Subject: Tool skid with two hydraulic arms for our inspection vehicles

Hello,

We operate small remotely operated vehicles that inspect and clear subsea structures. Our workshop wants a tool skid with two hydraulic arms to bolt beneath them, and will fit six a year. It should cost us no more than £60,000, ready to mount.

Each arm must lift 40 kg at full stretch and reach at least 800 mm from its mount. It rolls through a full turn (half a turn in 15 s or less, unloaded), swings 80° inward to work before the other arm, and lifts and bends. The jaw opens 140 mm, squeezes with 600 N at the tips, turns without end at 30 N m and cuts 12 mm rope. Pilots steer by camera.

The skid works in sea water down to 300 m, sealed to IP68. Limits are 1950 mm long to the arm mounts, 1350 mm wide, 250 mm high without the arms, and 150 kg in air with oil.

The vehicle has eight lugs for horizontal M10 bolts. Measured forward from the rear pair, they stand at 0, 430.5, 1035.5 and 1471 mm. The end pairs are 490.5 mm off the centre line, with their bolts at 45° along the cut corners; the middle pairs are 593 mm off it, with their bolts fore and aft. The lugs are up to 45 mm wide.

The vehicle supplies 240 V AC, 1500 W in all, plus 24 V DC and RS485 commands. It also has the breaker and the stop.

If power or commands fail, the arms must stay where they are. A knocked arm should yield before it breaks. One failed pump or motor must still leave us an arm that reaches and grips.

Regards,
Equipment workshop

The designer's answer:

**What 40 kg at full stretch asks**

The payload weighs 392 N. With the arm straight it hangs about 0.85 m from the shoulder and 0.88 m from the slew axis. The arm's own weight adds about 65 N m, so slew and roll must each hold about 410 N m. The elbow needs about 215 N m. Since the arm rolls over, every joint must lift in both directions.

**Two pumps, three valve packs, twelve functions**

Each arm has six functions: roll, slew, shoulder, elbow, jaw rotate and grip. One large power pack would be simpler, but one fault would stop both arms. I use two. Each has a 550 W motor and a 0.55 cm³ pump, which gives about 1.5 L/min at 140 bar. The left pump drives the left arm's shoulder, elbow and jaw. The right pump drives the right arm and both rolls and slews. Either failure leaves one arm that reaches and grips.

Proportional valves and joint sensors would give finer control, but the price rules them out. A pilot who watches by camera can manage with on/off valves and fixed jets.

**Rolling without twisting off the hoses**

Eleven hoses cross the roll joint. Endless roll would need eleven rotary passages, so I stop at half a turn each way and leave the loom 110 mm of slack.

Two 32 mm racks turn an 18-tooth, module 2.5 pinion: 2 × 804 mm² × 14 MPa × 0.88 × 22.5 mm = 445 N m. One such rack gives 223 N m and fails. A larger single rack would also push the shaft sideways; a pair, above and below, balances. Bronze saddles behind the racks take the teeth's separating force.

The shaft is stainless 420 in two tapered roller bearings. At the front bearing, payload and arm bend its 32 mm section with about 530 N m: 530,000 / 3217 mm³ = 165 MPa. A push that opens the reliefs, about 1200 N at the jaw, gives 407 MPa there; at 175 bar the pinion's tooth roots see about 600 MPa. Annealed 420 yields at about 345 MPa, so the shaft must be hardened and tempered; the model gives no temper yet.

**A slew cylinder across the mount**

The shoulder's type of cylinder, laid lengthwise with 211.5 mm between its pins, would move the arm about 0.19 m further out and add about 100 N m of bending to the roll shaft. Instead, a short trunnion cylinder lies across the mount, which makes the arm wider at its root. It has a 45 mm bore and a 16 mm rod, and pulls with 1389 mm² × 14 MPa × 0.95 = 18.5 kN on a 39 mm tiller.

The lever shrinks towards the ends. With the arm rolled on its side and slewed 30° outward, 21 mm is left: 388 N m against 355. At 90° inward the arm then stands upright and needs almost nothing.

**One cylinder for shoulder and elbow**

Both joints use the same cylinder: 36 mm bore, 16 mm rod, 107 mm stroke, on a 66 mm lever. It pulls with 10.9 kN. Slewed 90° and then rolled, the arm can stretch out level at any angle of the shoulder, which then needs about 390 N m. At the lower stop the lever is 43.5 mm, so the cylinder gives about 470 N m; a 32 mm bore would give about 350 N m and fail. The full stroke would end the lift at a lever of 35.5 mm, where the cylinder gives 385 N m and falls 1 to 2% short. A 2 mm bronze ring, pressed on the shoulder's rod between piston and gland, therefore ends the lift 3° sooner, where 10.9 kN × 37.8 mm gives about 410 N m.

The upper arm is two 10 mm plates, tied by five screwed spacers so that they twist together. The forearm plates are 6 mm, located by dowels so that the screws only clamp.

**A jaw that turns without end**

Hoses to the jaw would wind up. The stainless barrel is therefore spindle, rotary union and grip cylinder in one. A 25 cm³ gerotor motor gives 44 N m, of which the seals take about 8.

The grip piston has a 25 mm bore and a 12 mm rod, and pulls with 5.0 kN. Half goes to each finger: 2510 N × 34 / 122 = 700 N at the tip. A 22 mm bore would leave 495 N. As the jaw opens, a 14 mm notch in one finger carries the rope past a fixed blade.

**Holding still, yet giving way**

Brakes on every joint would add weight and parts to seal. Instead, a check block on each function traps the oil when its valve centres, so loss of power or commands locks the arm, all but the jaw's rotation, which may creep. Small reliefs in the block open at 175 bar. The cylinders are rated for 210 bar. The arm cylinder's thinnest ring under pressure, 3.5 mm around the gland's seal, then carries about 134 MPa, half the yield of aluminium 6061-T6.

**Oil at the sea's pressure**

A dry can at 300 m would carry 30 bar × 6648 mm² = 20 kN on each power-pack cap. I fill the cans with oil and join them to two soft bags, so the caps see almost no difference. The oil also cools motors and coils. Surplus oil returns through the valve cans to the combiners and motors.

**A frame that hangs from eight posts**

The frame is 80 × 40 × 3 mm aluminium box, about 8 m of it, or 14.5 kg. Stainless of the same section would weigh 43 kg and take the skid past 150 kg. Channel posts straddle the lugs.

With 40 kg at full reach, the front corner post pulls with about 1.9 kN and the side post behind it pushes with 1.2 kN. Between them the side rail carries about 420 N m: 420,000 / 9215 mm³ = 46 MPa, against a yield of about 115 MPa beside a weld. A 1200 N push would give about 120 MPa, so the rail's front joints need gussets, which the model lacks. The rails flood through 8 mm holes. Zinc protects the frame, and each arm link has its own, because the lined bushes insulate it.

**Made six at a time**

At this volume and price, casting patterns and moulds don't pay. Arm plates, jaw cheeks and fingers are laser-cut, and their fitted holes, slots and grooves are then machined. Caps, glands and pistons are turned, with the seats that must run true to each other cut in one chucking. Blocks are milled, and frame sections are sawn and welded in a jig. Motors, pumps, cartridges, seals, bearings, connectors and hoses are bought.

**Hoses, assembly and service**

Pressure hoses are DN3. The arms' hoses run from the check bank over the bags, forward beside the cans, and are clipped on both sides of each roll joint. Couplers at the bank part an arm's pressure hoses from the skid; its drain hose is unscrewed at the combiner.

The frame is welded first. Bags, check bank, cans and actuators follow, each built and tested aside. The arms go on last, then hoses, oil, bleeding and a load test. Cans sit on rubber under band clamps and lift out singly.

**Check against the brief**

- 40 kg at full stretch: not shown yet. Before the pins' friction, every joint's torque is enough by calculation, but roll and the slew's outer end have only 8 to 9% in hand, on estimated weights and friction. The structure as a whole is to be load tested. At the top of its lift, with the arm slewed 90° and stretched out level, the shoulder gives about 410 N m against 390. That leaves only 5% in hand. The pins' friction must be worked out for both slew and shoulder, and may call for larger bores. The arm must be load tested in this position too, with the reliefs and buffers named below.
- Reach: met, about 940 mm against 800.
- Roll: met, a full turn; half takes 11 s of the 15 allowed.
- Inward swing: met, 90° against 80°, but only with the elbow folded first: stretched out, the arm is longer than the 810 mm between the two and would meet the other one.
- Jaw: met, with 160 mm opening, 700 N and 36 N m without end, against 140 mm, 600 N and 30 N m.
- Rope: 12 mm fits the notch; cutting is to be tested.
- Size: met, 1750 mm to the mounts, 1220 mm wide and about 220 mm high at the hoses, against 1950, 1350 and 250 mm.
- Mass: the design figure is 125 kg, but the pieces alone come to about 124 kg. With hoses and oil I expect 134 kg; under 150, to be weighed.
- Lugs: met; the bolt holes are drawn within 0.1 mm of the lugs' places, and the posts leave 47 mm between flanges for 45 mm lugs.
- Supply: to be tested; the motors are rated at 1100 W together at their shafts, which leaves 400 W of the 1500 W for their losses. That asks for 73% efficiency, which small single-phase motors seldom reach, so their input at 140 bar must be worked out before release. Each valve pack has a connector for 24 V and RS485.
- 300 m and IP68: to be tested.
- Holding without power: met for the cylinders and racks by the check blocks, with leakage to be tested. Missed for the jaw's rotation: its gerotor motor leaks inside, so the jaw may creep round under load. Can the workshop live with that, or shall the motor get a spring-applied brake? The model has none, and its weight and length would eat into the torque that roll and shoulder have in hand.
- Yielding to a knock: missed as yet for fast knocks and against a joint's end stop; not shown for slow pushes elsewhere until the roll shaft's temper and the side rails' gussets are settled. I estimate that a push at the jaw faster than 0.25 m/s takes the elbow past 210 bar; to be tested. The arm's cylinders need reliefs at their own ports, ahead of the long DN3 hoses, and the end stops need buffers; both must be sized for the vehicle's top speed and will add some weight to the arm. The roll's buffers need longer rack tubes, as half a turn already takes 70.7 mm of the racks' 71 mm stroke. The model below still lacks these reliefs and buffers, the gussets and the shaft's temper, and can't be released until it has them all.
- One pump or motor lost: met, though losing the right one also takes the left arm's roll and slew.
- £60,000: not costed yet; this must be done before release. Plate arms, shared cylinders and on/off valves serve it.

Functions on one pump slow each other when used together. I also accept some twist in the open plate arm: about 4° by estimate under 1200 N from the side at the jaw.

design.py (build123d, millimetres) builds the pieces and their assembly, and ends with product, the parts list, where each made piece names the folder of its shop programs. Its other words: bodies: what moves as one, the first standing still; joins: how the copies of a body hold; joints: a tree, each at 0 in the pose drawn; loops: pins that close a linkage; couples: gears, screws, belts and cables; cables: drawn only; order: each copy with the way it comes from, and how far; show: about six seconds of the product at work; stands: false if it is held, hung or bolted down; mounted: what a wall, door or bench holds; part_of: the larger machine; yearly: how many are made in a year; spec: the ratings, loads, sizes and flows of such a product; drives: what moves each axis; tools: tool points with their payload. Part 1 of 5:

FILE: design.py
"""Twin-arm hydraulic tool skid for an ROV.

A welded frame carries two power packs, three valve packs, a bank of twelve pilot check blocks, two compensation bags
and two rotary actuators. Each actuator rolls a five-function arm: slew, shoulder, elbow, jaw rotate and grip.
"""

from collections import namedtuple
from math import acos, atan2, copysign, cos, degrees, hypot, pi, radians, sin, sqrt, tan

from build123d import *


X, Y, Z = Vector(1, 0, 0), Vector(0, 1, 0), Vector(0, 0, 1)
SIDES = (1, -1)
BASE = (Align.CENTER, Align.CENTER, Align.MIN)

# ---- Fits, threads and seals
PLAY = 0.05  # off a shaft that runs or slides
PRESS = 0.04  # on a pin that is pressed in
DOWEL_PRESS = 0.03  # off the hole that grips a dowel
SHRINK = 0.09  # where the hot tube is shrunk on the stator and on the end shield
SEAT, ROLLER_SEAT = 0.01, 0.02  # on a ball bearing's journal, k5, and on a roller bearing's, m5
FLOAT = 0.2  # end float of a shaft between its bearings' covers
LEAD = 0.5  # lead-in chamfer
LAND_LEAD = 0.4  # each side, at 30 degrees, where a cartridge's seal enters its land
SEAL_LEAD = (2, 25)  # length and angle of the cone that leads an O-ring into its bore; its mouth is wider than the ring
# Every screw, stud, gland and plug goes in with anaerobic compound, which locks it and seals the threads of pistons and gallery plugs.
M3, M4, M5, M6, M8, M10, M12 = (3, 0.5), (4, 0.7), (5, 0.8), (6, 1), (8, 1.25), (10, 1.5), (12, 1.75)
M8_FINE, M12_FINE, M14_FINE, M16_FINE = (8, 1), (12, 1), (14, 1.5), (16, 1)
M28_FINE, M38_FINE, M40_FINE, M50_FINE = (28, 1.5), (38, 1.5), (40, 1.5), (50, 1.5)
G18 = (9.728, 0.907)  # 1/8 BSP port, ISO 228
UNF_7_16, UNF_3_4 = (11.11, 1.27), (19.05, 1.588)  # bulkhead connector; size 08 cartridge cavity
CLEAR = {3: 3.2, 4: 4.5, 5: 5.5, 6: 6.6, 8: 9, 10: 11}
PORT_DEPTH = 9.5
OILWAY, SUCTION_WAY = 4, 6
GROOVE = {2: (1.6, 2.65), 2.5: (2, 3.15), 3: (2.4, 4.15)}  # O-ring cord: depth and width of its groove, 20% squeeze
FACE_GROOVE = {1.5: (1.2, 2), 2: (1.6, 2.5)}  # the same in a flat face
PISTON_GROOVE = (7.5, 3.2)  # ISO 7425-1: its floor's diameter under the bore's, and its width
BLEED_SEAT = (13, 1)  # a plug at the crown of each can lets the air out as it is filled
DOWEL_L = 20
DOWEL_SLOT = (1, 0.04)  # on a dowel's size, along and across: the second of a pair stands in a slot that points at the first
# Lined bushes insulate each link from the next, so each has zinc of its own, on a seat that is masked from the coat.
ANODE_D, ANODE_T, BUTTON_D, BUTTON_T = 28, 10, 18, 8  # discs on the links; buttons on the cylinders and in the jaw
Bearing = namedtuple("Bearing", "bore outside width")
B6005, B6202, TAPERED = Bearing(25, 47, 12), Bearing(15, 35, 11), Bearing(32, 58, 17)

# ---- Frame
FRAME_Z = 145
FRAME_L, FRAME_W, CORNER = 1610, 1220, 165
RAIL_W, RAIL_H = 80, 40
RAIL_WALL = 3
MITRE, FRONT_MITRE = 22.5, 45
SIDE_L, END_L, CORNER_L = FRAME_L - 2 * CORNER, FRAME_W - 2 * CORNER, CORNER * sqrt(2)  # along the outer faces
FRONT_CORNER_L = 237  # they run on past the front rail, under the actuators
FRONT_RAIL_X = FRAME_L - CORNER + (FRONT_CORNER_L + RAIL_WALL - RAIL_W) / sqrt(2)
FRONT_L = FRAME_W + 2 * RAIL_W - (FRONT_CORNER_L + RAIL_WALL + RAIL_W) * sqrt(2)
INSIDE_Y = FRAME_W / 2 - RAIL_W
CROSS_X = (500, 1105)  # cross members and side posts
SPINE_L = CROSS_X[1] - CROSS_X[0] - RAIL_W
FLOOD_D, FLOOD_END = 8, 70  # the rails flood and drain through their undersides and vent through their tops
FRONT_FLOOD_END, CORNER_FLOOD = 165, (-74, -25)  # clear of the decks and posts
POST_W, POST_D, POST_WALL, POST_H = 55, 30, 4, 155
POST_BOLT = (17, 125)  # from the web and from the rail: M10 bolt to the vehicle
CORNER_POST_AT = 152  # along the corner, from the side rail
TAB_W, TAB_T, TAB_REACH = 40, 5, 26
PAD_W, PAD_L, PAD_T = 28, 26, 2  # rubber under each can
BAND_W, BAND_T, BAND_SPAN = 12, 0.8, 32
BAND_SLOT = (14, 5)
CAN_Y = INSIDE_Y - TAB_REACH
BOSS_L, BOSS_W, BOSS_T, BOSS_PITCH = 60, 40, 10, 32  # welded screw pads
FILL_AT = (40, 310)
SADDLE_AT, SADDLE = (62, 424), (46, 14, 5, 12)  # it holds the left power cable: length, width, foot and bore

# ---- Bags and combiners
TRAY_X, TRAY_W, TRAY_T = (405, 595), 860, 6
TRAY_WINDOWS = [(-125, 130), (125, 130), (-310, 110), (310, 110)]  # y and length
BAG_X, BAG_Y, BAG_W, BAG_L, BAG_T = 525, 215, 130, 400, 1
BAG_ROWS = [(0, 12, 34), (8, 21, 30), (15, 32, 22), (20, 48, 12)]  # height, distance from the hem's edge, corner radius
BAG_RISE = BAG_ROWS[-1][0]
BAG_SCREWS = [(i * (BAG_W / 2 - 10), j * (BAG_L / 2 - 10)) for i in SIDES for j in SIDES]
COMBINER_AT, COMBINER = (432, 330), (36, 112, 24)
COMBINER_PORTS = [(-6, y) for y in (-36, -18, 0, 18, 36)]
COMBINER_SCREWS = [(11, y) for y in (-47, 47)]
BAR_ANODE, BAR_ANODE_AT, BAR_ANODE_PITCH = (24, 140, 20), (584, 222), 90  # under the bare tray

# ---- Check bank
BLOCKS, BLOCK_PITCH = 12, 40
BLOCK_L, BLOCK_T, BLOCK_H = 54, 30, 72
BANK_HALF = ((BLOCKS - 1) * BLOCK_PITCH + BLOCK_T) / 2
TIE_RODS = [(-21, 36), (21, 14)]
# Size 08 four-way cavity, 3/4-16 UNF: the O-ring's seat, diameter and depth of each step, and the depths of ports 4 to 1
CHECK_X, CHECK_SEAT, CHECK_THREAD = 3, (20.6, 2.5), 13
CHECK_CAVITY, CHECK_LEVELS = ((17.5, 18.2), (15.88, 32.5), (14.27, 46.7), (12.7, 60)), (14.7, 28.9, 43.1, 57.3)
ARM_PORTS, VALVE_PORTS = CHECK_LEVELS[::3], (26.5, 45.5)  # heights of the couplers and of the hose ends
OVERLOAD_X, OVERLOAD_CAVITY = -14.3, ((7, 18.5), (6, 31))  # a relief from each locked line to the valve's side, which the centred valve opens to the return
JET_L, JET_X = 4, OVERLOAD_X + 4  # each speed jet lies between its relief and the check valve, so that an overload's oil passes no jet
CARTRIDGE_THREAD = 9  # of the small relief valves
BRACKET_W, BRACKET_H, BRACKET_T, BRACKET_SCREW = 35, 50, 5, 24

# ---- Power pack: z = 0 at the rear of its tube
PP_X, PP_BANDS = 177, (228, 437)
PP_D, PP_L, PP_BORE = 110, 300, 88
PP_SPIGOT_D, PP_SPIGOT_L, PP_PCD = 92, 14, 101
PP_REAR_T, PP_FRONT_T, PP_BOSS = 8, 24, (84, 18)
PP_BLEEDS = (30, 274)
STATOR_D, STATOR_BORE, STACK, WINDING_D, WINDING_L = 90, 50, (42, 132), 82, 16
STATOR_NOTCH = (10, 3.5)  # four oilways along its back
ROTOR_BORE, ROTOR_COLLAR, AIR_GAP = 20, 6, 0.5
SHIELD = (154, 170)  # the motor's front end shield
MOTOR_SHAFT_D, MOTOR_SHAFT_END = 12, 220
COUPLING_D, COUPLING_BORE, COUPLING = 20, 12.1, (201, 240)  # it floats on both keys
KEY_W, KEY_L, KEY_AT, KEYSEAT, KEYWAY = 4, 16, 210, 2.5, 1.8  # DIN 6885 A 4 x 4
KEYSEAT_W = KEY_W - 0.02  # P9
PUMP_W, PUMP_L, PUMP_SHAFT, PUMP_PORT, PUMP_SCREW, PUMP_PILOT = 42, 44, 20, 11, 15, (10, 3)
PP_SERVICE = 30  # connector and feed, from the axis
EARTH_AT, SHIELD_EARTH_AT = (16, 32), (-18, -24)  # inside the rear cap, and on the bare end shield
BOND_WAY = (42.5, 225)  # the wire between them lies in one of the stator's notches
RELIEF_X, SECOND_OUTLET, GALLERY_Z = 33, 24, 8  # in the front cap
CAPACITOR_D, CAPACITOR_L, CAPACITOR_X = 28, 55, 28

# ---- Valve pack: z = 0 at the rear of its tube
VP_X, VP_FRONT_X, VP_BANDS = 628, 1357, (32, 191)
VP_D, VP_L, VP_BORE = 100, 180, 80
VP_SPIGOT_D, VP_SPIGOT_L, VP_PCD = 82, 8, 91
VP_REAR_T, MANIFOLD_T, MANIFOLD_IN = 10, 40, 26
VALVE_R, B_PORT_R, VALVE_ANGLES = 22, 39, (45, 135, 225, 315)
LEVEL_B, LEVEL_P, LEVEL_T = 17, 5, -12  # galleries, from the manifold's shoulder
VALVE_CAVITY, VALVE_THREAD = ((15, 17.5), (14, 34), (13, 46), (12, 56.5)), 10.5
PACK_RELIEF_CAVITY = ((11, 17.5), (9, 26))  # on the axis, between pressure and return
COIL_D, COIL_L = 29, 36
VP_RETURN_R = 20  # above the axis: air leaves with the oil, and water stays by the board's probe
BOARD_D, BOARD_T, BOARD_HOLE, BOARD_PCD, STANDOFF_L = 74, 1.6, 8, 62, 20
BOARD_PLUG_R, BOARD_SUPPLY, PLUG_PITCH = 29, (0, -12), 2.5  # the coils' plugs and the supply's

# ---- Rotary actuator: x = 0 at the pinion
ROLL_X, ROLL_Y = 1485, 405
DECK_T, BODY_W, BODY_X = 12, 96, (-58, 110)
ROLL_Z = RAIL_H + DECK_T + BODY_W / 2
DECK = [(-85, -80), (125, -80), (125, 34), (111, 48), (13, 48), (13, 135), (-30, 178), (-85, 178)]
BODY_BOLTS, BODY_BOLT_SEAT = [(x, s * 37) for x in (-34, 56, 86) for s in SIDES], (14, 7)
MODULE, TEETH, PINION_W, BACKLASH = 2.5, 18, 30, 0.15
PITCH_R = MODULE * TEETH / 2
SHAFT_D, SHAFT_NECK, CAP_BORE, CUP_SHOULDER = TAPERED.bore, 37, 42, 50
ROLL_FLOAT, SHIM_T = 0.04, 1  # the gap behind the rear cup is measured, 0.4 to 1.2, and shimmed to leave 0 to 0.05 of end float
BODY_BLEED_X, BODY_CLIP_X = 40, -38
CAP_D, CAP_PCD, CAP_SPIGOT, REAR_CAP_T, FRONT_CAP_T = 84, 72, 7, 8, 12
REAR_CAP_RECESS = 3  # what is left of the spigot under the shaft's end
SHAFT_SEAL = (SHAFT_D, 47, 7)
RACK_D, RACK_Z, RACK_TEETH, RACK_FLAT, RACK_SEAL, RACK_HALF = 32, 26, 22, 94, 102, 106
RACK_BAR = RACK_D - 0.25  # a rack runs in a bronze saddle behind the mesh; only its seals touch the tubes
SADDLE_WINDOW, SADDLE_EARS, SADDLE_DOG = 40, 9, (2.5, 1.2, 5)  # room for the pinion; how far its ends wrap past the axis; the screw that keys it: point, its length, and the whole
RACK_STROKE, RACK_TRAVEL = 71, pi * PITCH_R  # each way: half a turn of the pinion
TUBE_D, TUBE_COLLAR, TUBE_END, TUBE_FLATS = 37, (44, 4), 186, 32
TUBE_PILOT, TUBE_MOUTH, TUBE_THREAD, TUBE_SEAT = 36, 25, 35, (39, 5)  # one bore through the body centres a rack's saddle and both its tubes
TUBE_SEAT_LEAD, TUBE_MOUTH_LEAD = (1.5, 25), (3.4, 15)  # for the tube's O-ring, and for the rack's seal, which enters unseen

# ---- Arm mount and slew: x = 0 at the mount's face, +z is the arm's back
MOUNT_X = 1750
MOUNT_W, MOUNT_H, MOUNT_T = 150, 108, 12
MOUNT_WINDOW = (70, 54)  # room for the tiller
FLANGE_T, HUB_D, HUB_L = 12, 60, 36
TAPER, TAPER_L, HUB_WASHER = 0.1, 38, (40, 9)  # the shaft's cone of 1 in 10, and the washer under the M12 screw that secures the hub
HUB_SHRINK = 0.06  # at 200 C the hub is drawn 0.6 past its cold seat; it then grips with 135 MPa, which holds 780 N m without the key
HUB_KEY, HUB_KEYSEAT, HUB_KEYWAY = (8, 7, 32), 11, 18.3  # DIN 6885 A; the floors, from the axis
HUB_REAR = MOUNT_X - MOUNT_T - FLANGE_T - HUB_L - ROLL_X
SHAFT_END, HUB_KEY_AT = HUB_REAR + TAPER_L, HUB_REAR + TAPER_L / 2
CLIP_W, CLIP_BORE, CLIP_T, CLIP_REACH, MOUNT_CLIP_Y = 12, 30, 1.5, 22, -12  # the loom is clipped on each side of the roll joint
PIN_D, BUSH_D, BUSH_L, BUSH_FLANGE, BUSH_LIP, SLEEVE_BUSH_L = 16, 18, 12, 24, 1, 20
SLEW_X, SLEW_GAP, SLEW_T = 42, 78, 15
SLEW_SCREWS, SLEW_DOWELS = ([(y, s * (SLEW_GAP + SLEW_T) / 2) for y in row for s in SIDES] for row in ((8, 44, 66), (20, 55)))
SLEW_DOWEL_D, SLEW_DOWEL_IN = 8, 10
FLANGE_SCREWS = [(s * 52, 0) for s in SIDES]
ANODE_AT = (-42, 32)
TRUNNION, TILLER_R, TILLER_ANGLE, TILLER_BOSS = (-2, 96), 39, 196, 13
TRUNNION_D, TRUNNION_BUSH, TRUNNION_ROOT = 25, (28, 35, 1.5), 1  # the bush's outside, flange and lip; the fillet
SLEW_RANGE = (-90, 30)  # across the vehicle's front, and outward
POCKETS, POCKET_W, POCKET_DEPTH, POCKET_R = [(-38, -18), (-12, 16)], 52, 2, 5.5
STUB_IN, STUB_OUT = 26, 13
END_PLAY = 0.2

# ---- Cylinders
ROD_D, ROD_STUD, ROD_CLEAR, GUIDE_L = 16, 17, 16.2, 10  # the rod runs in a bush, clear of its gland
ROD_FLATS, ROD_FLAT_L, PISTON_FLATS = {16: 13, 12: 10}, 6, {20: 18, 16: 14}  # spanner sizes, by diameter
CYLINDER_D, HEAD_D, HEAD_L, PORT_PAD = 45, 48, 31, (26.5, 14)  # the pad gives the front port its length of thread
PISTON_L, PISTON_SPIGOT = 18, 5
LIFT_STOP = (30, 2)  # a ring on the shoulder's rod, outside and thickness: it ends the lift before the lever gets too short
GLAND_IN, GLAND_OUT, GLAND_THREAD, GLAND_SEAT, GLAND_RIM, MOUTH_STEP = 24, 6, 16, 6, 8, 1
TAIL_ANODE_X = -12  # on an arm cylinder's tail, beside the pin's hole
ROD_SEAL, WIPER = (ROD_D, 22, 4), (ROD_D, 22, 3)
EYE_R, EYE_W, EYE_SHANK, EYE_STANDOFF = 14, 20, 30, 36.5
EYE_STUD, EYE_RUN_OUT = 14, 1.5  # the rod's stud; the pitches by which the tap passes it, and the drill the tap
CLEVIS_GAP = EYE_W + 1
WELL_D, WELL_DEPTH = 22, 4  # in a cylinder's floor: it takes the piston's spigot, and the rear port opens into it
REAR_PORT, FRONT_PORT, PORT_RELIEF, SPOT_FACE = -3.5, 21.5, 1.4, 1.5
Ram = namedtuple("Ram", "closed stroke bore thread flats")  # between the pins; the gland's thread and spanner size
ARM_RAM, SLEW_RAM = Ram(211.5, 107, 36, M40_FINE, 41), Ram(59.1, 67.5, 45, M50_FINE, 50)  # the slew's short tiller needs the larger bore
CYLINDER_TAIL, SLEW_BODY_D, SLEW_HEAD_W, SLEW_HEAD_Z, SLEW_END_WALL, TRUNNION_COLLAR = 16, 55, 62, -18, 13, 32

# ---- Upper arm: x = 0 at the shoulder pin
SHOULDER = (30, 22)  # from the slew axis
ELBOW, SHOULDER_RAM_PIN, ELBOW_RAM_PIN = (350, -57), (264, -24), (89, -103)
LEVER, SHOULDER_LEVER_ANGLE, ELBOW_LEVER_ANGLE = 66, -46, -8
SHOULDER_RANGE, ELBOW_RANGE = (-9, 96), (22, 130)  # rise of the back edge; bend of the forearm
ARM_GAP, ARM_T, NOSE_R = 50, 10, 22
ARM_W = ARM_GAP + 2 * ARM_T
TONGUE = ARM_GAP - 2 * (BUSH_LIP + END_PLAY)
KNUCKLE_H = SLEW_GAP - 2 * (BUSH_LIP + END_PLAY)
ARM_OUTLINE = [(0, 0, NOSE_R), (58, -99, 14), (90, -113, 16), (282, -96, -16), (*ELBOW, NOSE_R), (352, -38, 14), (295, 10, 14)]
ARM_HOLLOW = [(62, 8, 14), (30, 27, -16)]  # behind the shoulder's nose: the raised arm swings over the back slew plate
SPACER_D, SPACERS = 25, [(62, 8), (205, 10), (330, -20), (295, -56), (55, -90)]  # clamped by M10 screws, they make both plates twist as one
KNUCKLE_OUTLINE = [(-54, 38), (38, 38), (92, -16), (92, -36), (80, -48), (58, -48), (48, -38), (-54, -38)]
TILLER_SLOT_END, ROD_SLOT_END, CUTTER_R = 16, 54, 7.5
KNUCKLE_ANODE, ANODE_SEAT, UPPER_ARM_ANODE = (38, -17), (ANODE_D + 2, ANODE_T + 3.5), (120, 5)  # sunk in the knuckle's side; inside each plate

# ---- Forearm: x = 0 at the elbow pin
WRIST_Z, FOREARM_T, FOREARM_D = 62, 6, 76
ELBOW_BOSS, ELBOW_STEP, ELBOW_FRONT, ELBOW_TOP = 17, 34, 84, 30
ELBOW_SCREWS, ELBOW_DOWEL, FOREARM_DOWEL_D = [(47, 9), (64, 21)], (49, 29), 10  # the dowels and the rod's pin carry the plates' load; the holes are staggered in the plate's neck
ELBOW_CREST = 39  # behind the motor the block's top rises over the dowels
ELBOW_SLOT = (18, 7)  # where the rod's slot begins, and its floor
FOREARM_ANODE = (60, 61)  # inside each plate, behind the motor
COVER_X, COVER_T = 70, 4
GUARD_X, GUARD_W, GUARD_SCREWS = (-30, 160), 64, [(x, s * 24) for x in (86, 148) for s in SIDES]  # it reaches back over the hoses at the elbow
HOUSING_X, HOUSING_L, HOUSING_H = 188, 96, 68
HOUSING_CORNERS = [(i * 27, j * 25) for i in SIDES for j in SIDES]
HOUSING_SIDE_SCREWS = [(s * 24, h) for s in SIDES for h in (24, 70)]
HOUSING_DOWELS = [(s * 24, 47) for s in SIDES]
COVER_SCREWS = [(s * 27, h) for s in SIDES for h in (37, 57)]
MOTOR_PLATE_T, BEARING_PROUD = 12, 3  # the rear bearing pilots the motor's plate
HOUSING_RING, MOTOR_RING = (61, 1.5), (54, 1.5)  # face seals
DRAIN_D, DRAIN_Y = 5, 27  # what the union leaks runs back through the motor's case to the bag
GEROTOR_D, GEROTOR_L, GEROTOR_PILOT, GEROTOR_PCD, GEROTOR_SHAFT, GEROTOR_KEY = 60, 100, 31.5, 45, (16, 28), (5, 2.3)
GEROTOR_PORTS = [(-11, 6), (11, 6), (0, -14)]
GEROTOR_COLLAR = (24, -30, -20)  # the case keeps the shaft by it
NOSE_T, NOSE_CONE, NOSE_L = 8, (60, 48), 29
NOSE_SPIGOT, NOSE_BUSH = (52, 3), (44, 20)

# ---- Wrist barrel and jaw piston: z = 0 at the rear of the housing
BARREL_D, BARREL_SHOULDER, BARREL_PILOT, BARREL_END = 40, 126, 34, 150
LOCK_AT, DOG_D, DOG_L, DOG_SEAT = 5.5, 4, 3, (8, 4.1, 2.5)  # two dog-point screws key the jaw block to the barrel
UNION_SEALS, UNION_PORTS, UNION_DRAIN, NOSE_SEAL = (28, 60, 88), (38.5, 81), 14, 118
UNION_BORE, GLIDE = 40.2, (44.9, 2.2)  # the groove of a rotary PTFE ring, ISO 7425-2
UNION_RING_D, UNION_RUN_OUT = 42, 1.5  # the grooves that carry oil round the barrel; their ports' tap drill stops so many pitches past the thread, and leaves a wall
CIRCLIP = (23.9, 1.2, 1.3)  # DIN 471 25: groove, ring, slot
JAW_BORE, JAW_FLOOR, JAW_STROKE, JAW_PISTON_L, JAW_ROD_D, JAW_STUD = 25, 36, 27, 17, 12, 13
JAW_GLAND_Z = JAW_FLOOR + JAW_PISTON_L + JAW_STROKE
JAW_GLAND_SEALS = (90, 96, 163)  # outside; on the rod; wiper
JAW_NUT_D, JAW_NUT_THREAD, JAW_NUT_PINS = 39, 11, (4, 29)  # the gland is also the nut that clamps the jaw block; a face spanner's holes

# ---- Jaw: x = 0 at the rear of its block, +z is the wide finger's side
JAW_X = 340
JAW_Z = JAW_X - HOUSING_X
JAW_BLOCK, NECK_D = (56, 76, 22), 48
JAW_SCREWS = [(13, s * 27) for s in SIDES]
JAW_DOWELS, JAW_DOWEL_D, JAW_DOWEL_L = [(x, copysign(15, z)) for x, z in JAW_SCREWS], 8, 16  # under the straps: they carry the ram's force into the cheeks
JAW_ANODES = [(s * (BUTTON_D + 1) / 2, JAW_BLOCK[1] / 2, JAW_BLOCK[2] / 2) for s in SIDES]  # on the block, between the horns; unlined hubs and shoes connect the fingers to them
FINGER_PIVOT, DRIVE_PIN_X, JAW_PIN_D = (45, 34), 42, 10  # the drive pin with the jaw shut
DRIVE_PIN_D, DRIVE_PIN_L = 12, 65  # it is greased and pushed in by hand; the floors of the cheeks' grooves keep it
DRIVE_PIN_BORE = DRIVE_PIN_D + 0.03  # in the crosshead, the shoes and the slippers
FINGER_T, FINGER_GAPS, FINGER_HUB_D, FINGER_SEAT, FINGER_BOSS = 8, (38, 21), 16, 13, 15
FINGER_BACK = [(106, -15), (121, -27), (128, -40)]  # with the jaw shut
FINGER_FACE = [(122, -43), (108, -29), (60, -29), (44, -34)]  # the hook, the hollow and the heel
FINGER_THROAT = [(36, -28), (18, -28)]
SERRATION_PITCH, SERRATION_DEPTH = 7, 1.5
TIE_X, TIE_Y, TIE_W = (61, 100), -20, 12  # a block ties each finger's two plates, so that they share a knock from the side and the cutter's load
TIE_SCREWS, TIE_DOWEL, TIE_DOWEL_D, TIE_DOWEL_L = [(68, TIE_Y), (92, TIE_Y)], (80, TIE_Y), 6, (50, 35)
SHOE_L, SHOE_W, SHOE_R, LEVER_R = 17, 16, 3, 15  # the drive pin bears on the fingers through bronze shoes
SLIPPER_L, SLIPPER_T, SLIPPER_PLAY = 18, 5, 0.1  # its ends run on slippers in a groove of each cheek, which takes a single finger's side force off the rod
NOTCH_X, NOTCH_W, NOTCH_FLOOR = 36, 14, -8  # opening, the wide finger's back carries a rope past the blade
BLADE_EDGE, BLADE_ANGLE, BLADE_T, BLADE_BEVEL = (28, 46), 25, 4, 30  # from the finger's pivot
ROPE_RELIEF = NOTCH_W + 1  # the horns are cut away along the notch's whole path, so that only the blade meets the rope
CROSSHEAD_W, CROSSHEAD_L = 20, (19.5, 10)
CHEEK_T, STRAP_W, STRAP_T = 8, 16, 3
CHEEK_OUTLINE = [(0, -38, 3), (42, -51, 8), (67, -43, 10), (65, -15, 5), (85, -15, 13), (85, 15, 13), (64, 15, 5), (64, 46, 6), (87, 57, 6), (100, 49, 2), (104, 54, 3),
                 (101, 66, 10), (84, 83, 10), (62, 80, 10), (0, 38, 3)]
HORN_SCREWS, BRIDGE_R, BRIDGE_ROOT = [(77, 73.5), (57, 66.5)], 6, 1

Pose = namedtuple("Pose", "side roll slew rise bend")
ARMS = {"left": Pose(1, 0, -3, 38.5, 75), "right": Pose(-1, 180, -2, 30, 72)}

# ---- Supply
BAR, PEAK_BAR = 140, 150  # a valve pack's relief opens; it passes the pump's whole 1.5 litres a minute
SAFETY_BAR, OVERLOAD_BAR, PROOF_BAR = 160, 175, 210  # the pump's own relief; a locked axis gives way; the pressure parts' rating
SEAL_LOSS, RACK_LOSS = 0.05, 0.07  # the teeth press each rack on its saddle
JETS = {"jaw rotate": 0.5, "grip": 0.4, "shoulder": 0.6, "elbow": 0.6, "slew": 0.5, "roll": 0.4}  # each function's restrictors, from the bank's ends to its middle
HOSE_D, BLUE_D = 6.5, 12  # DN3 pressure hose; 8 mm suction and return hose
LOOM_D, TIE_D = 35, 2.5
WIRE_D, BOARD_WIRE_D = 1.8, 1.6  # 0.75 mm2 in the power packs; AWG 22, the most that a JST XH contact takes, in the valve packs
WHIP_D, WHIP_GRIP = 7, 20  # a control lead, and how far its plug is moulded over it
ANGLE_PLUG = (20, 22, 6)  # all five sockets take right-angle plugs: diameter, length, and how far it covers the socket


# ======================================================================== Modelling helpers
def polar(r, angle):
    return r * cos(radians(angle)), r * sin(radians(angle))


def circle_of(pcd, count, start=0):
    return [polar(pcd / 2, start + 360 * k / count) for k in range(count)]


def at(point, z=Z, x=None):
    """A place whose z axis, and if given its x axis, point so."""
    return Location(Plane(origin=point, x_dir=x, z_dir=z))


Opening = namedtuple("Opening", "kind d at way depth through pitch run_out", defaults=(False, 0, 0))


def drilled(d, point, way, depth, through=False):
    return Opening("drill", d, Vector(point), way, depth, through)


def reamed(d, point, way, depth, through=False):
    return Opening("ream", d, Vector(point), way, depth, through)


def bored(d, point, way, depth, through=False):
    return Opening("bore", d, Vector(point), way, depth, through)


def recessed(d, point, way, depth, through=False):
    return Opening("recess", d, Vector(point), way, depth, through)


def tapped(thread, point, way, depth, through=False, run_out=None):
    """run_out: how many pitches the drill goes past a blind thread."""
    return Opening("tap", thread[0], Vector(point), way, depth, through, thread[1], run_out or (3 if thread[0] < 12 else 2))


def port(point, way, oilway=0, d=OILWAY):
    """A 1/8 BSP port, and the oilway that goes on from it to that depth."""
    return [tapped(G18, point, way, PORT_DEPTH)] + [drilled(d, point, way, oilway)] * bool(oilway)


def cavity(thread, thread_depth, steps, point, way, through=False):
    """A cartridge's cavity: its thread and the (diameter, depth) of each step, of which all but the first are lands for seals."""
    lands = [Opening("land", d, Vector(point) + way * start, way, end - start, through) for (_, start), (d, end) in zip(steps, steps[1:])]
    return [tapped(thread, point, way, thread_depth), recessed(steps[0][0], point, way, steps[0][1]), *lands]


def bleed_port(outside, bore, z):
    """Through a can's wall, on top."""
    seat = outside / 2 - BLEED_SEAT[1]
    return [recessed(BLEED_SEAT[0], (0, outside / 2, z), -Y, BLEED_SEAT[1]), tapped(M8_FINE, (0, seat, z), -Y, seat - bore / 2 + 0.5, True)]


def dowel_hole(d, point, way, depth):
    return reamed(d - DOWEL_PRESS, point, way, depth + LEAD)


def tap_drill(hole):
    return round(hole.d - hole.pitch + 0.01, 1)


def pilot_depth(hole):
    return hole.depth + (0 if hole.through else hole.run_out * hole.pitch)


def drill(holes):
    """Cuts a table of holes in the part being built: tapped ones with their pilots, fits with their lead-ins."""
    for hole in holes:
        with Locations(at(hole.at, hole.way)):
            Cylinder(hole.d / 2, hole.depth, align=BASE, mode=Mode.SUBTRACT)
            if hole.kind == "tap" and not hole.through:
                Cylinder(tap_drill(hole) / 2, pilot_depth(hole), align=BASE, mode=Mode.SUBTRACT)
            if hole.kind in ("ream", "bore"):
                Cone(hole.d / 2 + LEAD, hole.d / 2 - LEAD, 2 * LEAD, align=BASE, mode=Mode.SUBTRACT)
            if hole.kind == "land":
                Cone(hole.d / 2 + LAND_LEAD, hole.d / 2 - LAND_LEAD, 2 * LAND_LEAD / tan(radians(30)), align=BASE, mode=Mode.SUBTRACT)


def plate_holes(kind, size, points, thickness):
    return [kind(size, (x, y, thickness), -Z, thickness, True) for x, y in points]


Slot = namedtuple("Slot", "length width at way along depth")


def dowel_slot(d, point, way, along, depth):
    return Slot(d + DOWEL_SLOT[0], d + DOWEL_SLOT[1], Vector(point), way, along, depth)


def cut_slot(slot):
    """Cuts it through the part being built, with its lead-in."""
    mouth = Plane(slot.at, slot.along, slot.way)
    with BuildSketch(mouth) as wall:
        SlotOverall(slot.length, slot.width)
    extrude(wall.sketch, slot.depth, mode=Mode.SUBTRACT)
    with BuildSketch(mouth) as lead_in:
        SlotOverall(slot.length + 2 * LEAD, slot.width + 2 * LEAD)
    extrude(lead_in.sketch, 2 * LEAD, taper=45, mode=Mode.SUBTRACT)


Profile = namedtuple("Profile", "outside inside")


def profile(outside, inside=None):
    """A half section about z, as (radius, z). Both sides are given rising, as (diameter, z) or (diameter, z, chamfer)."""
    inside = inside or [(0, outside[0][1]), (0, outside[-1][1])]
    loop = [*outside, *inside[::-1]]
    points = [Vector(p[0] / 2, p[1]) for p in loop]
    corners = [[here + (near - here).normalized() * p[2] for near in (points[k - 1], points[(k + 1) % len(loop)])] if len(p) > 2 else [here]
               for k, (p, here) in enumerate(zip(loop, points))]
    flat = lambda part: [(round(v.X, 4), round(v.Y, 4)) for corner in part for v in corner]
    return Profile(flat(corners[:len(outside)]), flat(corners[len(outside):])[::-1])


def tube(outside, bore, z0, z1, edge=LEAD):
    return profile([(outside, z0, edge), (outside, z1, edge)], [(bore, z0, edge), (bore, z1, edge)] if bore else None)


def groove(d, root, z, width):
    return [(d, z - width / 2), (root, z - width / 2), (root, z + width / 2), (d, z + width / 2)]


def ring_groove(seals, z, cord, d=None, inside=False):
    """The groove of an O-ring that seals on that diameter, cut in the diameter d."""
    depth, width = GROOVE[cord]
    return groove(d or seals, seals + 2 * depth * (1 if inside else -1), z, width)


def piston_groove(bore, z, d=None):
    return groove(d or bore - PLAY, bore - PISTON_GROOVE[0], z, PISTON_GROOVE[1])


def seal_entry(bore, z, inward, lead=SEAL_LEAD):
    """The cone at a bore's mouth; inward is 1 if the bore lies above it, and -1 if below."""
    length, angle = lead
    return [(round(bore + 2 * length * tan(radians(angle)), 1), z), (bore, z + inward * length)][::inward]


def both_ends(half):
    """One side of a section that is symmetric about z = 0, from its upper half."""
    return [(p[0], -p[1], *p[2:]) for p in half[::-1]] + half


def face_groove(ring, z):
    """Cuts the groove of an O-ring (bore, cord) in the face at that height."""
    depth, width = FACE_GROOVE[ring[1]]
    turn(tube(sum(ring) + width, sum(ring) - width, z - depth, z + depth, 0), Mode.SUBTRACT)


def turn(section, mode=Mode.ADD):
    with BuildSketch(Plane.XZ) as half:
        Polygon(*dict.fromkeys([*section.outside, *section.inside[::-1]]), align=None)
    revolve(half.sketch, Axis.Z, mode=mode)


def bore_out(section):
    """Cuts the section's inside in the part being built."""
    wall = [p for p in section.inside if p[0]]
    turn(Profile(wall, [(0, wall[0][1]), (0, wall[-1][1])]), Mode.SUBTRACT)


def turned(section, holes=()):
    with BuildPart() as part:
        turn(section)
        drill(holes)
    return part.part


def rounded(corners, radius=0):
    """A face from its corners (x, y) or (x, y, radius)."""
    with BuildSketch() as face:
        Polygon(*[c[:2] for c in corners], align=None)
        for corner in corners:
            if r := corner[2] if len(corner) > 2 else radius:
                fillet(face.vertices().sort_by_distance((*corner[:2], 0))[0], r)
    return face.sketch


def wrapped(bosses):
    """The face inside a band drawn anticlockwise round bosses (x, y, radius); a negative radius is a hollow."""
    spans = []
    for (x0, y0, r0), (x1, y1, r1) in zip(bosses, bosses[1:] + bosses[:1]):
        out = atan2(y1 - y0, x1 - x0) - acos((r0 - r1) / hypot(x1 - x0, y1 - y0))
        spans.append([Vector(x + r * cos(out), y + r * sin(out)) for x, y, r in ((x0, y0, r0), (x1, y1, r1))])
    with BuildSketch() as face:
        with BuildLine():
            for k, (start, end) in enumerate(spans):
                if bosses[k][2]:
                    TangentArc(spans[k - 1][1], start, tangent=spans[k - 1][1] - spans[k - 1][0])
                Line(start, end)
        make_face()
    return face.sketch


def plate(outline, thickness, holes=(), slots=()):
    with BuildPart() as part:
        extrude(outline, thickness, dir=Z)
        drill(holes)
        for slot in slots:
            cut_slot(slot)
    return part.part


def hexagon(across_flats, z0, z1, mode=Mode.ADD):
    with BuildSketch(Plane.XY.offset(z0)) as face:
        RegularPolygon(across_flats / 2, 6, major_radius=False)
    extrude(face.sketch, z1 - z0, dir=Z, mode=mode)


def keyseat(floor, way, z, length, width):
    """A slot with round ends along z, open toward way."""
    with BuildSketch(Plane(way * floor + Z * z, Z, way)) as slot:
        SlotOverall(length, width)
    extrude(slot.sketch, 10, mode=Mode.SUBTRACT)


def flats(across, z0, z1):
    with Locations(*[(s * (across / 2 + 10), 0, z0) for s in SIDES]):
        Box(20, 60, z1 - z0, align=BASE, mode=Mode.SUBTRACT)


# ======================================================================== Frame
def flood_holes(length, from_end=FLOOD_END):
    return [drilled(FLOOD_D, (s * (length / 2 - from_end), 0, -RAIL_H / 2), Z, RAIL_H, True) for s in SIDES]


FRONT_RAIL_HOLES = flood_holes(FRONT_L, FRONT_FLOOD_END)
FRONT_CORNER_HOLES = [drilled(FLOOD_D, (*CORNER_FLOOD, -RAIL_H / 2), Z, RAIL_H, True)]


def rail(length, mitres=(0, 0), holes=None):
    """A box section along x whose long face, at -y, has that length."""
    back = [RAIL_W * tan(radians(mitre)) for mitre in mitres]
    with BuildPart() as part:
        with BuildSketch(Plane.YZ):
            Rectangle(RAIL_W, RAIL_H)
            Rectangle(RAIL_W - 2 * RAIL_WALL, RAIL_H - 2 * RAIL_WALL, mode=Mode.SUBTRACT)
        extrude(amount=length / 2, both=True)
        if any(mitres):
            with BuildSketch():
                Polygon((-length / 2, -RAIL_W / 2), (length / 2, -RAIL_W / 2), (length / 2 - back[1], RAIL_W / 2), (back[0] - length / 2, RAIL_W / 2), align=None)
            extrude(amount=RAIL_H, both=True, mode=Mode.INTERSECT)
        drill(holes or flood_holes(length))
    return part.part


def make_side_rail():
    return rail(SIDE_L, (MITRE, MITRE))


def make_end_rail():
    return rail(END_L, (MITRE, MITRE))


def make_corner_rail():
    return rail(CORNER_L, (MITRE, MITRE))


def make_front_corner():
    return rail(FRONT_CORNER_L, (0, MITRE), FRONT_CORNER_HOLES)


def make_rail_cap():
    return plate(Rectangle(RAIL_W, RAIL_H), RAIL_WALL)


def make_front_rail():
    return rail(FRONT_L, (FRONT_MITRE, FRONT_MITRE), FRONT_RAIL_HOLES)


def make_cross_member():
    return rail(2 * INSIDE_Y)


def make_spine():
    return rail(SPINE_L)


POST_HOLES = [drilled(CLEAR[10], (POST_W / 2, *POST_BOLT), -X, POST_W, True)]


def make_post():
    with BuildPart() as post:
        with BuildSketch():
            Rectangle(POST_W, POST_D, align=(Align.CENTER, Align.MIN))
            with Locations((0, POST_WALL)):
                Rectangle(POST_W - 2 * POST_WALL, POST_D, align=(Align.CENTER, Align.MIN), mode=Mode.SUBTRACT)
        extrude(amount=POST_H)
        drill(POST_HOLES)
    return post.part


def make_can_tab():
    with BuildPart() as tab:
        extrude(rounded([(-TAB_W / 2, -TAB_REACH - 2, 5), (TAB_W / 2, -TAB_REACH - 2, 5), (TAB_W / 2, TAB_REACH), (-TAB_W / 2, TAB_REACH)]), TAB_T)
        with BuildSketch():
            with GridLocations(0, BAND_SPAN + BAND_SLOT[1], 1, 2):
                RectangleRounded(*BAND_SLOT, 0.8)
        extrude(amount=TAB_T, mode=Mode.SUBTRACT)
    return tab.part


def make_can_pad():
    return plate(RectangleRounded(PAD_L, PAD_W, 2), PAD_T)


SCREW_PAD_HOLES = plate_holes(tapped, M6, [(s * BOSS_PITCH / 2, 0) for s in SIDES], BOSS_T)


def make_screw_pad():
    return plate(RectangleRounded(BOSS_L, BOSS_W, 5), BOSS_T, SCREW_PAD_HOLES)


ACTUATOR_DECK_HOLES = plate_holes(tapped, M8, BODY_BOLTS, DECK_T)


def make_actuator_deck():
    return plate(rounded(DECK, 6), DECK_T, ACTUATOR_DECK_HOLES)


BAG_TRAY_HOLES = plate_holes(tapped, M5, [(BAG_X + x, s * BAG_Y + y) for s in SIDES for x, y in BAG_SCREWS]
                             + [(COMBINER_AT[0] + x, s * COMBINER_AT[1] + y) for s in SIDES for x, y in COMBINER_SCREWS], TRAY_T)
BAR_ANODE_SCREWS = [(BAR_ANODE_AT[0], s * BAR_ANODE_AT[1] + e * BAR_ANODE_PITCH / 2) for s in SIDES for e in SIDES]
BAG_TRAY_HOLES += plate_holes(drilled, CLEAR[6], BAR_ANODE_SCREWS, TRAY_T)


def make_bag_tray():
    with BuildSketch() as outline:
        with Locations((sum(TRAY_X) / 2, 0)):
            RectangleRounded(TRAY_X[1] - TRAY_X[0], TRAY_W, 10)
        for y, length in TRAY_WINDOWS:
            with Locations((BAG_X, y)):
                RectangleRounded(BAG_W - 30, length, 12, mode=Mode.SUBTRACT)
        with Locations((TRAY_X[0], 0)):  # a bay between the combiners
            RectangleRounded(2 * (BAG_X - BAG_W / 2 - TRAY_X[0]), 2 * COMBINER_AT[1] - COMBINER[1] - 20, 12, mode=Mode.SUBTRACT)
    return plate(outline.sketch, TRAY_T, BAG_TRAY_HOLES)


# ======================================================================== Bags, combiners and check bank
BAG_HOLES = plate_holes(drilled, CLEAR[5], BAG_SCREWS, BAG_T)
BAG_PORT_HOLE = [drilled(8, (0, 0, BAG_RISE + BAG_T), -Z, BAG_T, True)]


def pillow(wall=0):
    """The room in one half of a bag, or its outside."""
    with BuildPart() as dome:
        for height, inset, radius in BAG_ROWS:
            up = wall * height / BAG_RISE
            with BuildSketch(Plane.XY.offset(height + up)):
                RectangleRounded(BAG_W - 2 * (inset - wall + up), BAG_L - 2 * (inset - wall + up), radius + wall - up)
        loft()
    return dome.part


def bag_half(holes):
    outside, room = pillow(BAG_T), pillow()
    with BuildPart() as half:
        Box(BAG_W, BAG_L, BAG_T, align=BASE)  # the hem
        add(outside)
        add(room, mode=Mode.SUBTRACT)
        drill(holes)
    return half.part


def make_bag_top():
    return bag_half(BAG_HOLES + BAG_PORT_HOLE)


def make_bag_bottom():
    return bag_half(BAG_HOLES)


COMBINER_GALLERY = (COMBINER_PORTS[0][0], 8)
COMBINER_HOLES = [*plate_holes(drilled, CLEAR[5], COMBINER_SCREWS, COMBINER[2]),
                  *(h for x, y in COMBINER_PORTS for h in port((x, y, COMBINER[2]), -Z, COMBINER[2] - COMBINER_GALLERY[1], SUCTION_WAY)),
                  *(h for s in SIDES for point in [(COMBINER_GALLERY[0], s * COMBINER[1] / 2, COMBINER_GALLERY[1])]
                    for h in (*port(point, -Y * s), drilled(8, point, -Y * s, COMBINER[1] / 2 + 1)))]


def make_combiner():
    return plate(RectangleRounded(*COMBINER[:2], 3), COMBINER[2], COMBINER_HOLES)


CHECK_SEAT_HOLES = [bored(CHECK_SEAT[0], (CHECK_X, 0, 0), Z, CHECK_SEAT[1])]
CHECK_HOLES = cavity(UNF_3_4, CHECK_THREAD, CHECK_CAVITY, (CHECK_X, 0, 0), Z)
OVERLOAD_MOUTHS = [(Vector(OVERLOAD_X, 0, 0), Z), (Vector(OVERLOAD_X, 0, BLOCK_H), -Z)]
OVERLOAD_HOLES = [h for mouth, way in OVERLOAD_MOUTHS for h in cavity(M8_FINE, CARTRIDGE_THREAD, OVERLOAD_CAVITY, mouth, way)]
CHECK_BLEED = [tapped(M8_FINE, (CHECK_X, 0, BLOCK_H), -Z, BLOCK_H - CHECK_CAVITY[-1][1], True)]
JET_HOLES = [tapped(M4, (JET_X - 1.5, 0, z), X, 10, True) for z in ARM_PORTS]
CHECK_SIDE_HOLES = [*(h for z in ARM_PORTS for h in port((-BLOCK_L / 2, 0, z), X)), *JET_HOLES,  # each port opens into the side of its relief, and goes on through its jet
                    *(h for z in VALVE_PORTS for h in port((BLOCK_L / 2, 0, z), -X)),
                    *(drilled(OILWAY, (BLOCK_L / 2, 0, z), -X, BLOCK_L / 2 - OVERLOAD_X - 1) for z in CHECK_LEVELS[1:3]),  # on across the cavity, to the reliefs' noses
                    *(drilled(CLEAR[6], (x, BLOCK_T / 2, z), -Y, BLOCK_T, True) for x, z in TIE_RODS)]


def make_check_block():
    return plate(RectangleRounded(BLOCK_L, BLOCK_T, 2), BLOCK_H, CHECK_SIDE_HOLES + CHECK_SEAT_HOLES + CHECK_HOLES + OVERLOAD_HOLES + CHECK_BLEED)


BLOCK_SPACER_HOLES = plate_holes(drilled, CLEAR[6], TIE_RODS, BLOCK_PITCH - BLOCK_T)


def make_block_spacer():
    """It is left bare, and so are the blocks and brackets under it and under their screws: the anodes protect the whole bank."""
    return plate(wrapped([(*rod, 6) for rod in TIE_RODS]), BLOCK_PITCH - BLOCK_T, BLOCK_SPACER_HOLES)


BANK_BRACKET_HOLES = [*(drilled(CLEAR[6], (s * x, 0, z), Y, BRACKET_T, True) for x, z in TIE_RODS for s in SIDES),  # one bracket serves either end
                      *plate_holes(drilled, CLEAR[6], [(s * BOSS_PITCH / 2, BRACKET_SCREW) for s in SIDES], BRACKET_T)]


def make_bank_bracket():
    with BuildPart() as bracket:
        with BuildSketch(Plane.YZ):
            Rectangle(BRACKET_W, BRACKET_T, align=Align.MIN)
            Rectangle(BRACKET_T, BRACKET_H, align=Align.MIN)
        extrude(amount=BLOCK_L / 2, both=True)
        drill(BANK_BRACKET_HOLES)
    return bracket.part


# ======================================================================== Power pack
PP_SCREWS = circle_of(PP_PCD, 6, 30)
PP_RING_Z = 6
POWER_TUBE = profile([(PP_D, 0, LEAD), (PP_D, PP_L, LEAD)],
                     [*seal_entry(PP_SPIGOT_D, 0, 1), (PP_SPIGOT_D, STACK[0] - 1), (STATOR_D - SHRINK, STACK[0]), (STATOR_D - SHRINK, STACK[1]), (PP_BORE, STACK[1]), (PP_BORE, SHIELD[0]),
                      (STATOR_D, SHIELD[0]), (STATOR_D, SHIELD[1] - 1), (PP_SPIGOT_D, SHIELD[1]), *seal_entry(PP_SPIGOT_D, PP_L, -1)])
POWER_TUBE_HOLES = [tapped(M5, (x, y, z), way, 15) for z, way in ((0, Z), (PP_L, -Z)) for x, y in PP_SCREWS]
POWER_TUBE_BLEEDS = [h for z in PP_BLEEDS for h in bleed_port(PP_D, PP_SPIGOT_D, z)]
MOTOR_BEARINGS = (PP_SPIGOT_L - B6202.width, SHIELD[0])
MOTOR_CAP = profile([(PP_BOSS[0], -PP_BOSS[1], 1), (PP_BOSS[0], -PP_REAR_T), (PP_D, -PP_REAR_T, LEAD), (PP_D, 0, LEAD),
                     (PP_SPIGOT_D - PLAY, 0), *ring_groove(PP_SPIGOT_D, PP_RING_Z, 2.5, PP_SPIGOT_D - PLAY), (PP_SPIGOT_D - PLAY, PP_SPIGOT_L, 1)],
                    [(0, -PP_BOSS[1]), (0, 0), (28, 0), (28, MOTOR_BEARINGS[0] - FLOAT), (B6202.outside, MOTOR_BEARINGS[0] - FLOAT), (B6202.outside, PP_SPIGOT_L, LEAD)])

MOTOR_CAP_HOLES = [*(drilled(CLEAR[5], (x, y, -PP_REAR_T), Z, PP_REAR_T, True) for x, y in PP_SCREWS),
                   tapped(UNF_7_16, (PP_SERVICE, 0, -PP_BOSS[1]), Z, 14.5), *port((-PP_SERVICE, 0, -PP_BOSS[1]), Z), tapped(M4, (*EARTH_AT, PP_SPIGOT_L), -Z, 10),
                   *(drilled(8, (s * PP_SERVICE, 0, -PP_BOSS[1]), Z, PP_BOSS[1] + PP_SPIGOT_L, True) for s in SIDES)]
END_SHIELD = profile([(STATOR_D + SHRINK, SHIELD[0], 1), (STATOR_D + SHRINK, SHIELD[1], LEAD)],
                     [(B6202.outside, SHIELD[0], LEAD), (B6202.outside, SHIELD[0] + B6202.width), (28, SHIELD[0] + B6202.width), (28, SHIELD[1], LEAD)])
END_SHIELD_HOLES = [h for s in SIDES for h in (tapped(M8, (s * CAPACITOR_X, 0, SHIELD[1]), -Z, SHIELD[1] - SHIELD[0], True),
                                               drilled(12, (0, s * 32, SHIELD[1]), -Z, SHIELD[1] - SHIELD[0], True))]
END_SHIELD_HOLES += [tapped(M4, (*SHIELD_EARTH_AT, SHIELD[1]), -Z, 10), drilled(5, (*polar(BOND_WAY[0] - 1.5, BOND_WAY[1]), SHIELD[1]), -Z, SHIELD[1] - SHIELD[0], True)]
MOTOR_SHAFT = profile([(B6202.bore + SEAT, MOTOR_BEARINGS[0] - 1, LEAD), (B6202.bore + SEAT, PP_SPIGOT_L), (19, PP_SPIGOT_L, LEAD), (19, STACK[0] - 1), (ROTOR_BORE + PRESS, STACK[0]),
                       (ROTOR_BORE + PRESS, STACK[1]), (24, STACK[1]), (24, STACK[1] + ROTOR_COLLAR), (19, STACK[1] + ROTOR_COLLAR), (19, SHIELD[0], LEAD), (B6202.bore + SEAT, SHIELD[0]),
                       (B6202.bore + SEAT, SHIELD[0] + B6202.width), (14.5, SHIELD[0] + B6202.width + 1), (14.5, COUPLING[0], LEAD), (MOTOR_SHAFT_D - 0.02, COUPLING[0]), (MOTOR_SHAFT_D - 0.02, MOTOR_SHAFT_END, LEAD)])
PUMP_COUPLING = tube(COUPLING_D, COUPLING_BORE, *COUPLING)
PUMP_SEAT = PUMP_PILOT[1] + 1 - PP_SPIGOT_L
PUMP_CAP = profile([(PP_SPIGOT_D - PLAY, -PP_SPIGOT_L, 1), *ring_groove(PP_SPIGOT_D, -PP_RING_Z, 2.5, PP_SPIGOT_D - PLAY), (PP_SPIGOT_D - PLAY, 0), (PP_D, 0, LEAD), (PP_D, PP_FRONT_T, 2)],
                   [(PUMP_PILOT[0], -PP_SPIGOT_L, LEAD), (PUMP_PILOT[0], PUMP_SEAT), (0, PUMP_SEAT), (0, PP_FRONT_T)])
PP_OUTLETS = [(PUMP_PORT, 0), (PUMP_PORT, SECOND_OUTLET)]
PP_GALLERIES = [(M6, Vector(PP_D / 2, 0, GALLERY_Z), -X, PP_D / 2 - PUMP_PORT - 1),  # pressure to the relief valve
                (M6, Vector(-PP_D / 2, 0, GALLERY_Z), X, PP_D / 2 - PUMP_PORT - 1),  # strainer to the pump
                (M8, Vector(PUMP_PORT, PP_D / 2, GALLERY_Z), -Y, PP_D / 2 + 4)]  # pressure to the second outlet
RELIEF_CAVITY = ((12.5, 20), (10, PP_FRONT_T + PP_SPIGOT_L))
RELIEF_HOLES = cavity(M14_FINE, 11, RELIEF_CAVITY, (RELIEF_X, 0, PP_FRONT_T), -Z, True)
PUMP_CAP_HOLES = [*RELIEF_HOLES, *plate_holes(drilled, CLEAR[5], PP_SCREWS, PP_FRONT_T),
                  *(h for x, y in PP_OUTLETS for h in port((x, y, PP_FRONT_T), -Z, PP_FRONT_T - GALLERY_Z)),
                  *(drilled(5, (s * PUMP_PORT, 0, -PP_SPIGOT_L), Z, PP_SPIGOT_L + GALLERY_Z + 3) for s in SIDES),
                  *(tapped(M5, (0, s * PUMP_SCREW, -PP_SPIGOT_L), Z, 13) for s in SIDES), *port((-RELIEF_X, 0, -PP_SPIGOT_L), Z, PP_SPIGOT_L + GALLERY_Z, SUCTION_WAY),
                  *(h for plug, point, way, depth in PP_GALLERIES for h in (tapped(plug, point, way, plug[0] + 4.5), drilled(round(plug[0] - plug[1] + 0.01, 1), point, way, depth)))]


def make_power_tube():
    return turned(POWER_TUBE, POWER_TUBE_HOLES + POWER_TUBE_BLEEDS)


def make_motor_cap():
    return turned(MOTOR_CAP, MOTOR_CAP_HOLES)


def make_end_shield():
    return turned(END_SHIELD, END_SHIELD_HOLES)


def make_pump_cap():
    return turned(PUMP_CAP, PUMP_CAP_HOLES)


def make_motor_shaft():
    with BuildPart() as shaft:
        turn(MOTOR_SHAFT)
        keyseat(MOTOR_SHAFT_D / 2 - KEYSEAT, X, KEY_AT, KEY_L, KEYSEAT_W)
    return shaft.part


def make_pump_coupling():
    with BuildPart() as coupling:
        turn(PUMP_COUPLING)
        with Locations((0, 0, COUPLING[0])):
            Box(MOTOR_SHAFT_D / 2 + KEYWAY, KEY_W, COUPLING[1] - COUPLING[0], align=(Align.MIN, Align.CENTER, Align.MIN), mode=Mode.SUBTRACT)
    return coupling.part


# ======================================================================== Valve pack
VP_SCREWS = circle_of(VP_PCD, 4)
VP_RING_Z = 4
BOARD_SCREWS = circle_of(BOARD_PCD, 4)
VALVE_TUBE = profile([(VP_D, 0, LEAD), (VP_D, VP_L, LEAD)],
                     [*seal_entry(VP_SPIGOT_D, 0, 1), (VP_SPIGOT_D, VP_SPIGOT_L + 1), (VP_BORE, VP_SPIGOT_L + 2), (VP_BORE, VP_L - VP_SPIGOT_L - 2), (VP_SPIGOT_D, VP_L - VP_SPIGOT_L - 1),
                      *seal_entry(VP_SPIGOT_D, VP_L, -1)])
VALVE_TUBE_HOLES = [tapped(M4, (x, y, z), way, 12) for z, way in ((0, Z), (VP_L, -Z)) for x, y in VP_SCREWS]
VALVE_TUBE_BLEED = bleed_port(VP_D, VP_BORE, VP_L / 2)
VALVE_CAP = profile([(VP_D, -VP_REAR_T, 2), (VP_D, 0, LEAD), (VP_SPIGOT_D - PLAY, 0), *ring_groove(VP_SPIGOT_D, VP_RING_Z, 2.5, VP_SPIGOT_D - PLAY), (VP_SPIGOT_D - PLAY, VP_SPIGOT_L, LEAD)])
VALVE_CAP_HOLES = [*(drilled(CLEAR[4], (x, y, -VP_REAR_T), Z, VP_REAR_T, True) for x, y in VP_SCREWS),
                   tapped(UNF_7_16, (0, 0, -VP_REAR_T), Z, VP_REAR_T + VP_SPIGOT_L, True), tapped(G18, (0, VP_RETURN_R, -VP_REAR_T), Z, VP_REAR_T + VP_SPIGOT_L, True),
                   *(tapped(M3, (x, y, VP_SPIGOT_L), -Z, 7) for x, y in BOARD_SCREWS)]
MANIFOLD = profile([(VP_BORE - 2, -MANIFOLD_IN, LEAD), (VP_BORE - 2, -VP_SPIGOT_L), (VP_SPIGOT_D - PLAY, -VP_SPIGOT_L, LEAD), *ring_groove(VP_SPIGOT_D, -VP_RING_Z, 2.5, VP_SPIGOT_D - PLAY),
                    (VP_SPIGOT_D - PLAY, 0), (VP_D, 0, LEAD), (VP_D, MANIFOLD_T, 1)])


def valve_station(angle):
    """One valve's cavity and ports: A leaves by its nose, B by a cross drilling, P and T lead to the axis."""
    out = Vector(polar(1, angle))
    back = out * VALVE_R - Z * MANIFOLD_IN
    return [*cavity(M16_FINE, VALVE_THREAD, VALVE_CAVITY, back, Z),
            tapped(G18, out * VALVE_R + Z * MANIFOLD_T, -Z, PORT_DEPTH, True), *port(out * B_PORT_R + Z * MANIFOLD_T, -Z, MANIFOLD_T - LEVEL_B),
            *(tapped(M6, out * (VP_D / 2) + Z * level, -out, 8.5) for level in (LEVEL_B, LEVEL_P)),
            drilled(5, out * (VP_D / 2) + Z * LEVEL_B, -out, VP_D / 2 - VALVE_R - 2), drilled(5, out * (VP_D / 2) + Z * LEVEL_P, -out, VP_D / 2 - 3),
            drilled(5, out * (VP_BORE / 2 - 1) + Z * LEVEL_T, -out, VP_BORE / 2 - 4)]


PACK_RELIEF_HOLES = cavity(M12_FINE, CARTRIDGE_THREAD, PACK_RELIEF_CAVITY, (0, 0, -MANIFOLD_IN), Z)
MANIFOLD_HOLES = [*plate_holes(drilled, CLEAR[4], VP_SCREWS, MANIFOLD_T), *port((0, 0, MANIFOLD_T), -Z, MANIFOLD_T + 1, 8.5), *(h for angle in VALVE_ANGLES for h in valve_station(angle))]


def make_valve_tube():
    return turned(VALVE_TUBE, VALVE_TUBE_HOLES + VALVE_TUBE_BLEED)


def make_valve_cap():
    return turned(VALVE_CAP, VALVE_CAP_HOLES)


def make_manifold():
    return turned(MANIFOLD, MANIFOLD_HOLES + PACK_RELIEF_HOLES)


def make_driver_board():
    return plate(Circle(BOARD_D / 2), BOARD_T, plate_holes(drilled, CLEAR[3], BOARD_SCREWS, BOARD_T) + plate_holes(drilled, BOARD_HOLE, [(0, 0)], BOARD_T))


# ======================================================================== Rotary actuator
ROLL_BEARINGS = (BODY_X[0] + CAP_SPIGOT + SHIM_T + ROLL_FLOAT / 2, BODY_X[1] - CAP_SPIGOT - TAPERED.width - ROLL_FLOAT / 2)
CAP_SCREWS = circle_of(CAP_PCD, 4, 45)
# Along x: both bearings lie in it, between the shaft's shoulders and the caps.
ACTUATOR_BORE = profile([(BODY_W, x) for x in BODY_X], [*seal_entry(TAPERED.outside, BODY_X[0], 1), *seal_entry(TAPERED.outside, BODY_X[1], -1)])
PILOT_END, TUBE_SEAT_FLOOR = TUBE_THREAD - 2.65, BODY_W / 2 - TUBE_SEAT[1]
# Along y, from the middle: the pilot, the thread's run-out, the thread and the seat of a tube's O-ring.
RACK_BORE = profile(both_ends([(BODY_W, BODY_W / 2)]),
                    both_ends([(TUBE_PILOT, PILOT_END, 0.25), (M38_FINE[0] + 0.5, PILOT_END), (M38_FINE[0] + 0.5, TUBE_THREAD), (M38_FINE[0], TUBE_THREAD), (M38_FINE[0], TUBE_SEAT_FLOOR),
                               (TUBE_SEAT[0], TUBE_SEAT_FLOOR), *seal_entry(TUBE_SEAT[0], BODY_W / 2, -1, TUBE_SEAT_LEAD)]))
TUBE_PORTS = [tapped(M38_FINE, (0, s * TUBE_SEAT_FLOOR, z), -Y * s, TUBE_SEAT_FLOOR - TUBE_THREAD) for s in SIDES for z in (-RACK_Z, RACK_Z)]
ACTUATOR_BOLT_HOLES = [*(drilled(CLEAR[8], (x, y, s * BODY_W / 2), -Z * s, BODY_W / 2 + 1) for x, y in BODY_BOLTS for s in SIDES),
                       *(recessed(BODY_BOLT_SEAT[0], (x, y, BODY_W / 2), -Z, BODY_BOLT_SEAT[1]) for x, y in BODY_BOLTS)]
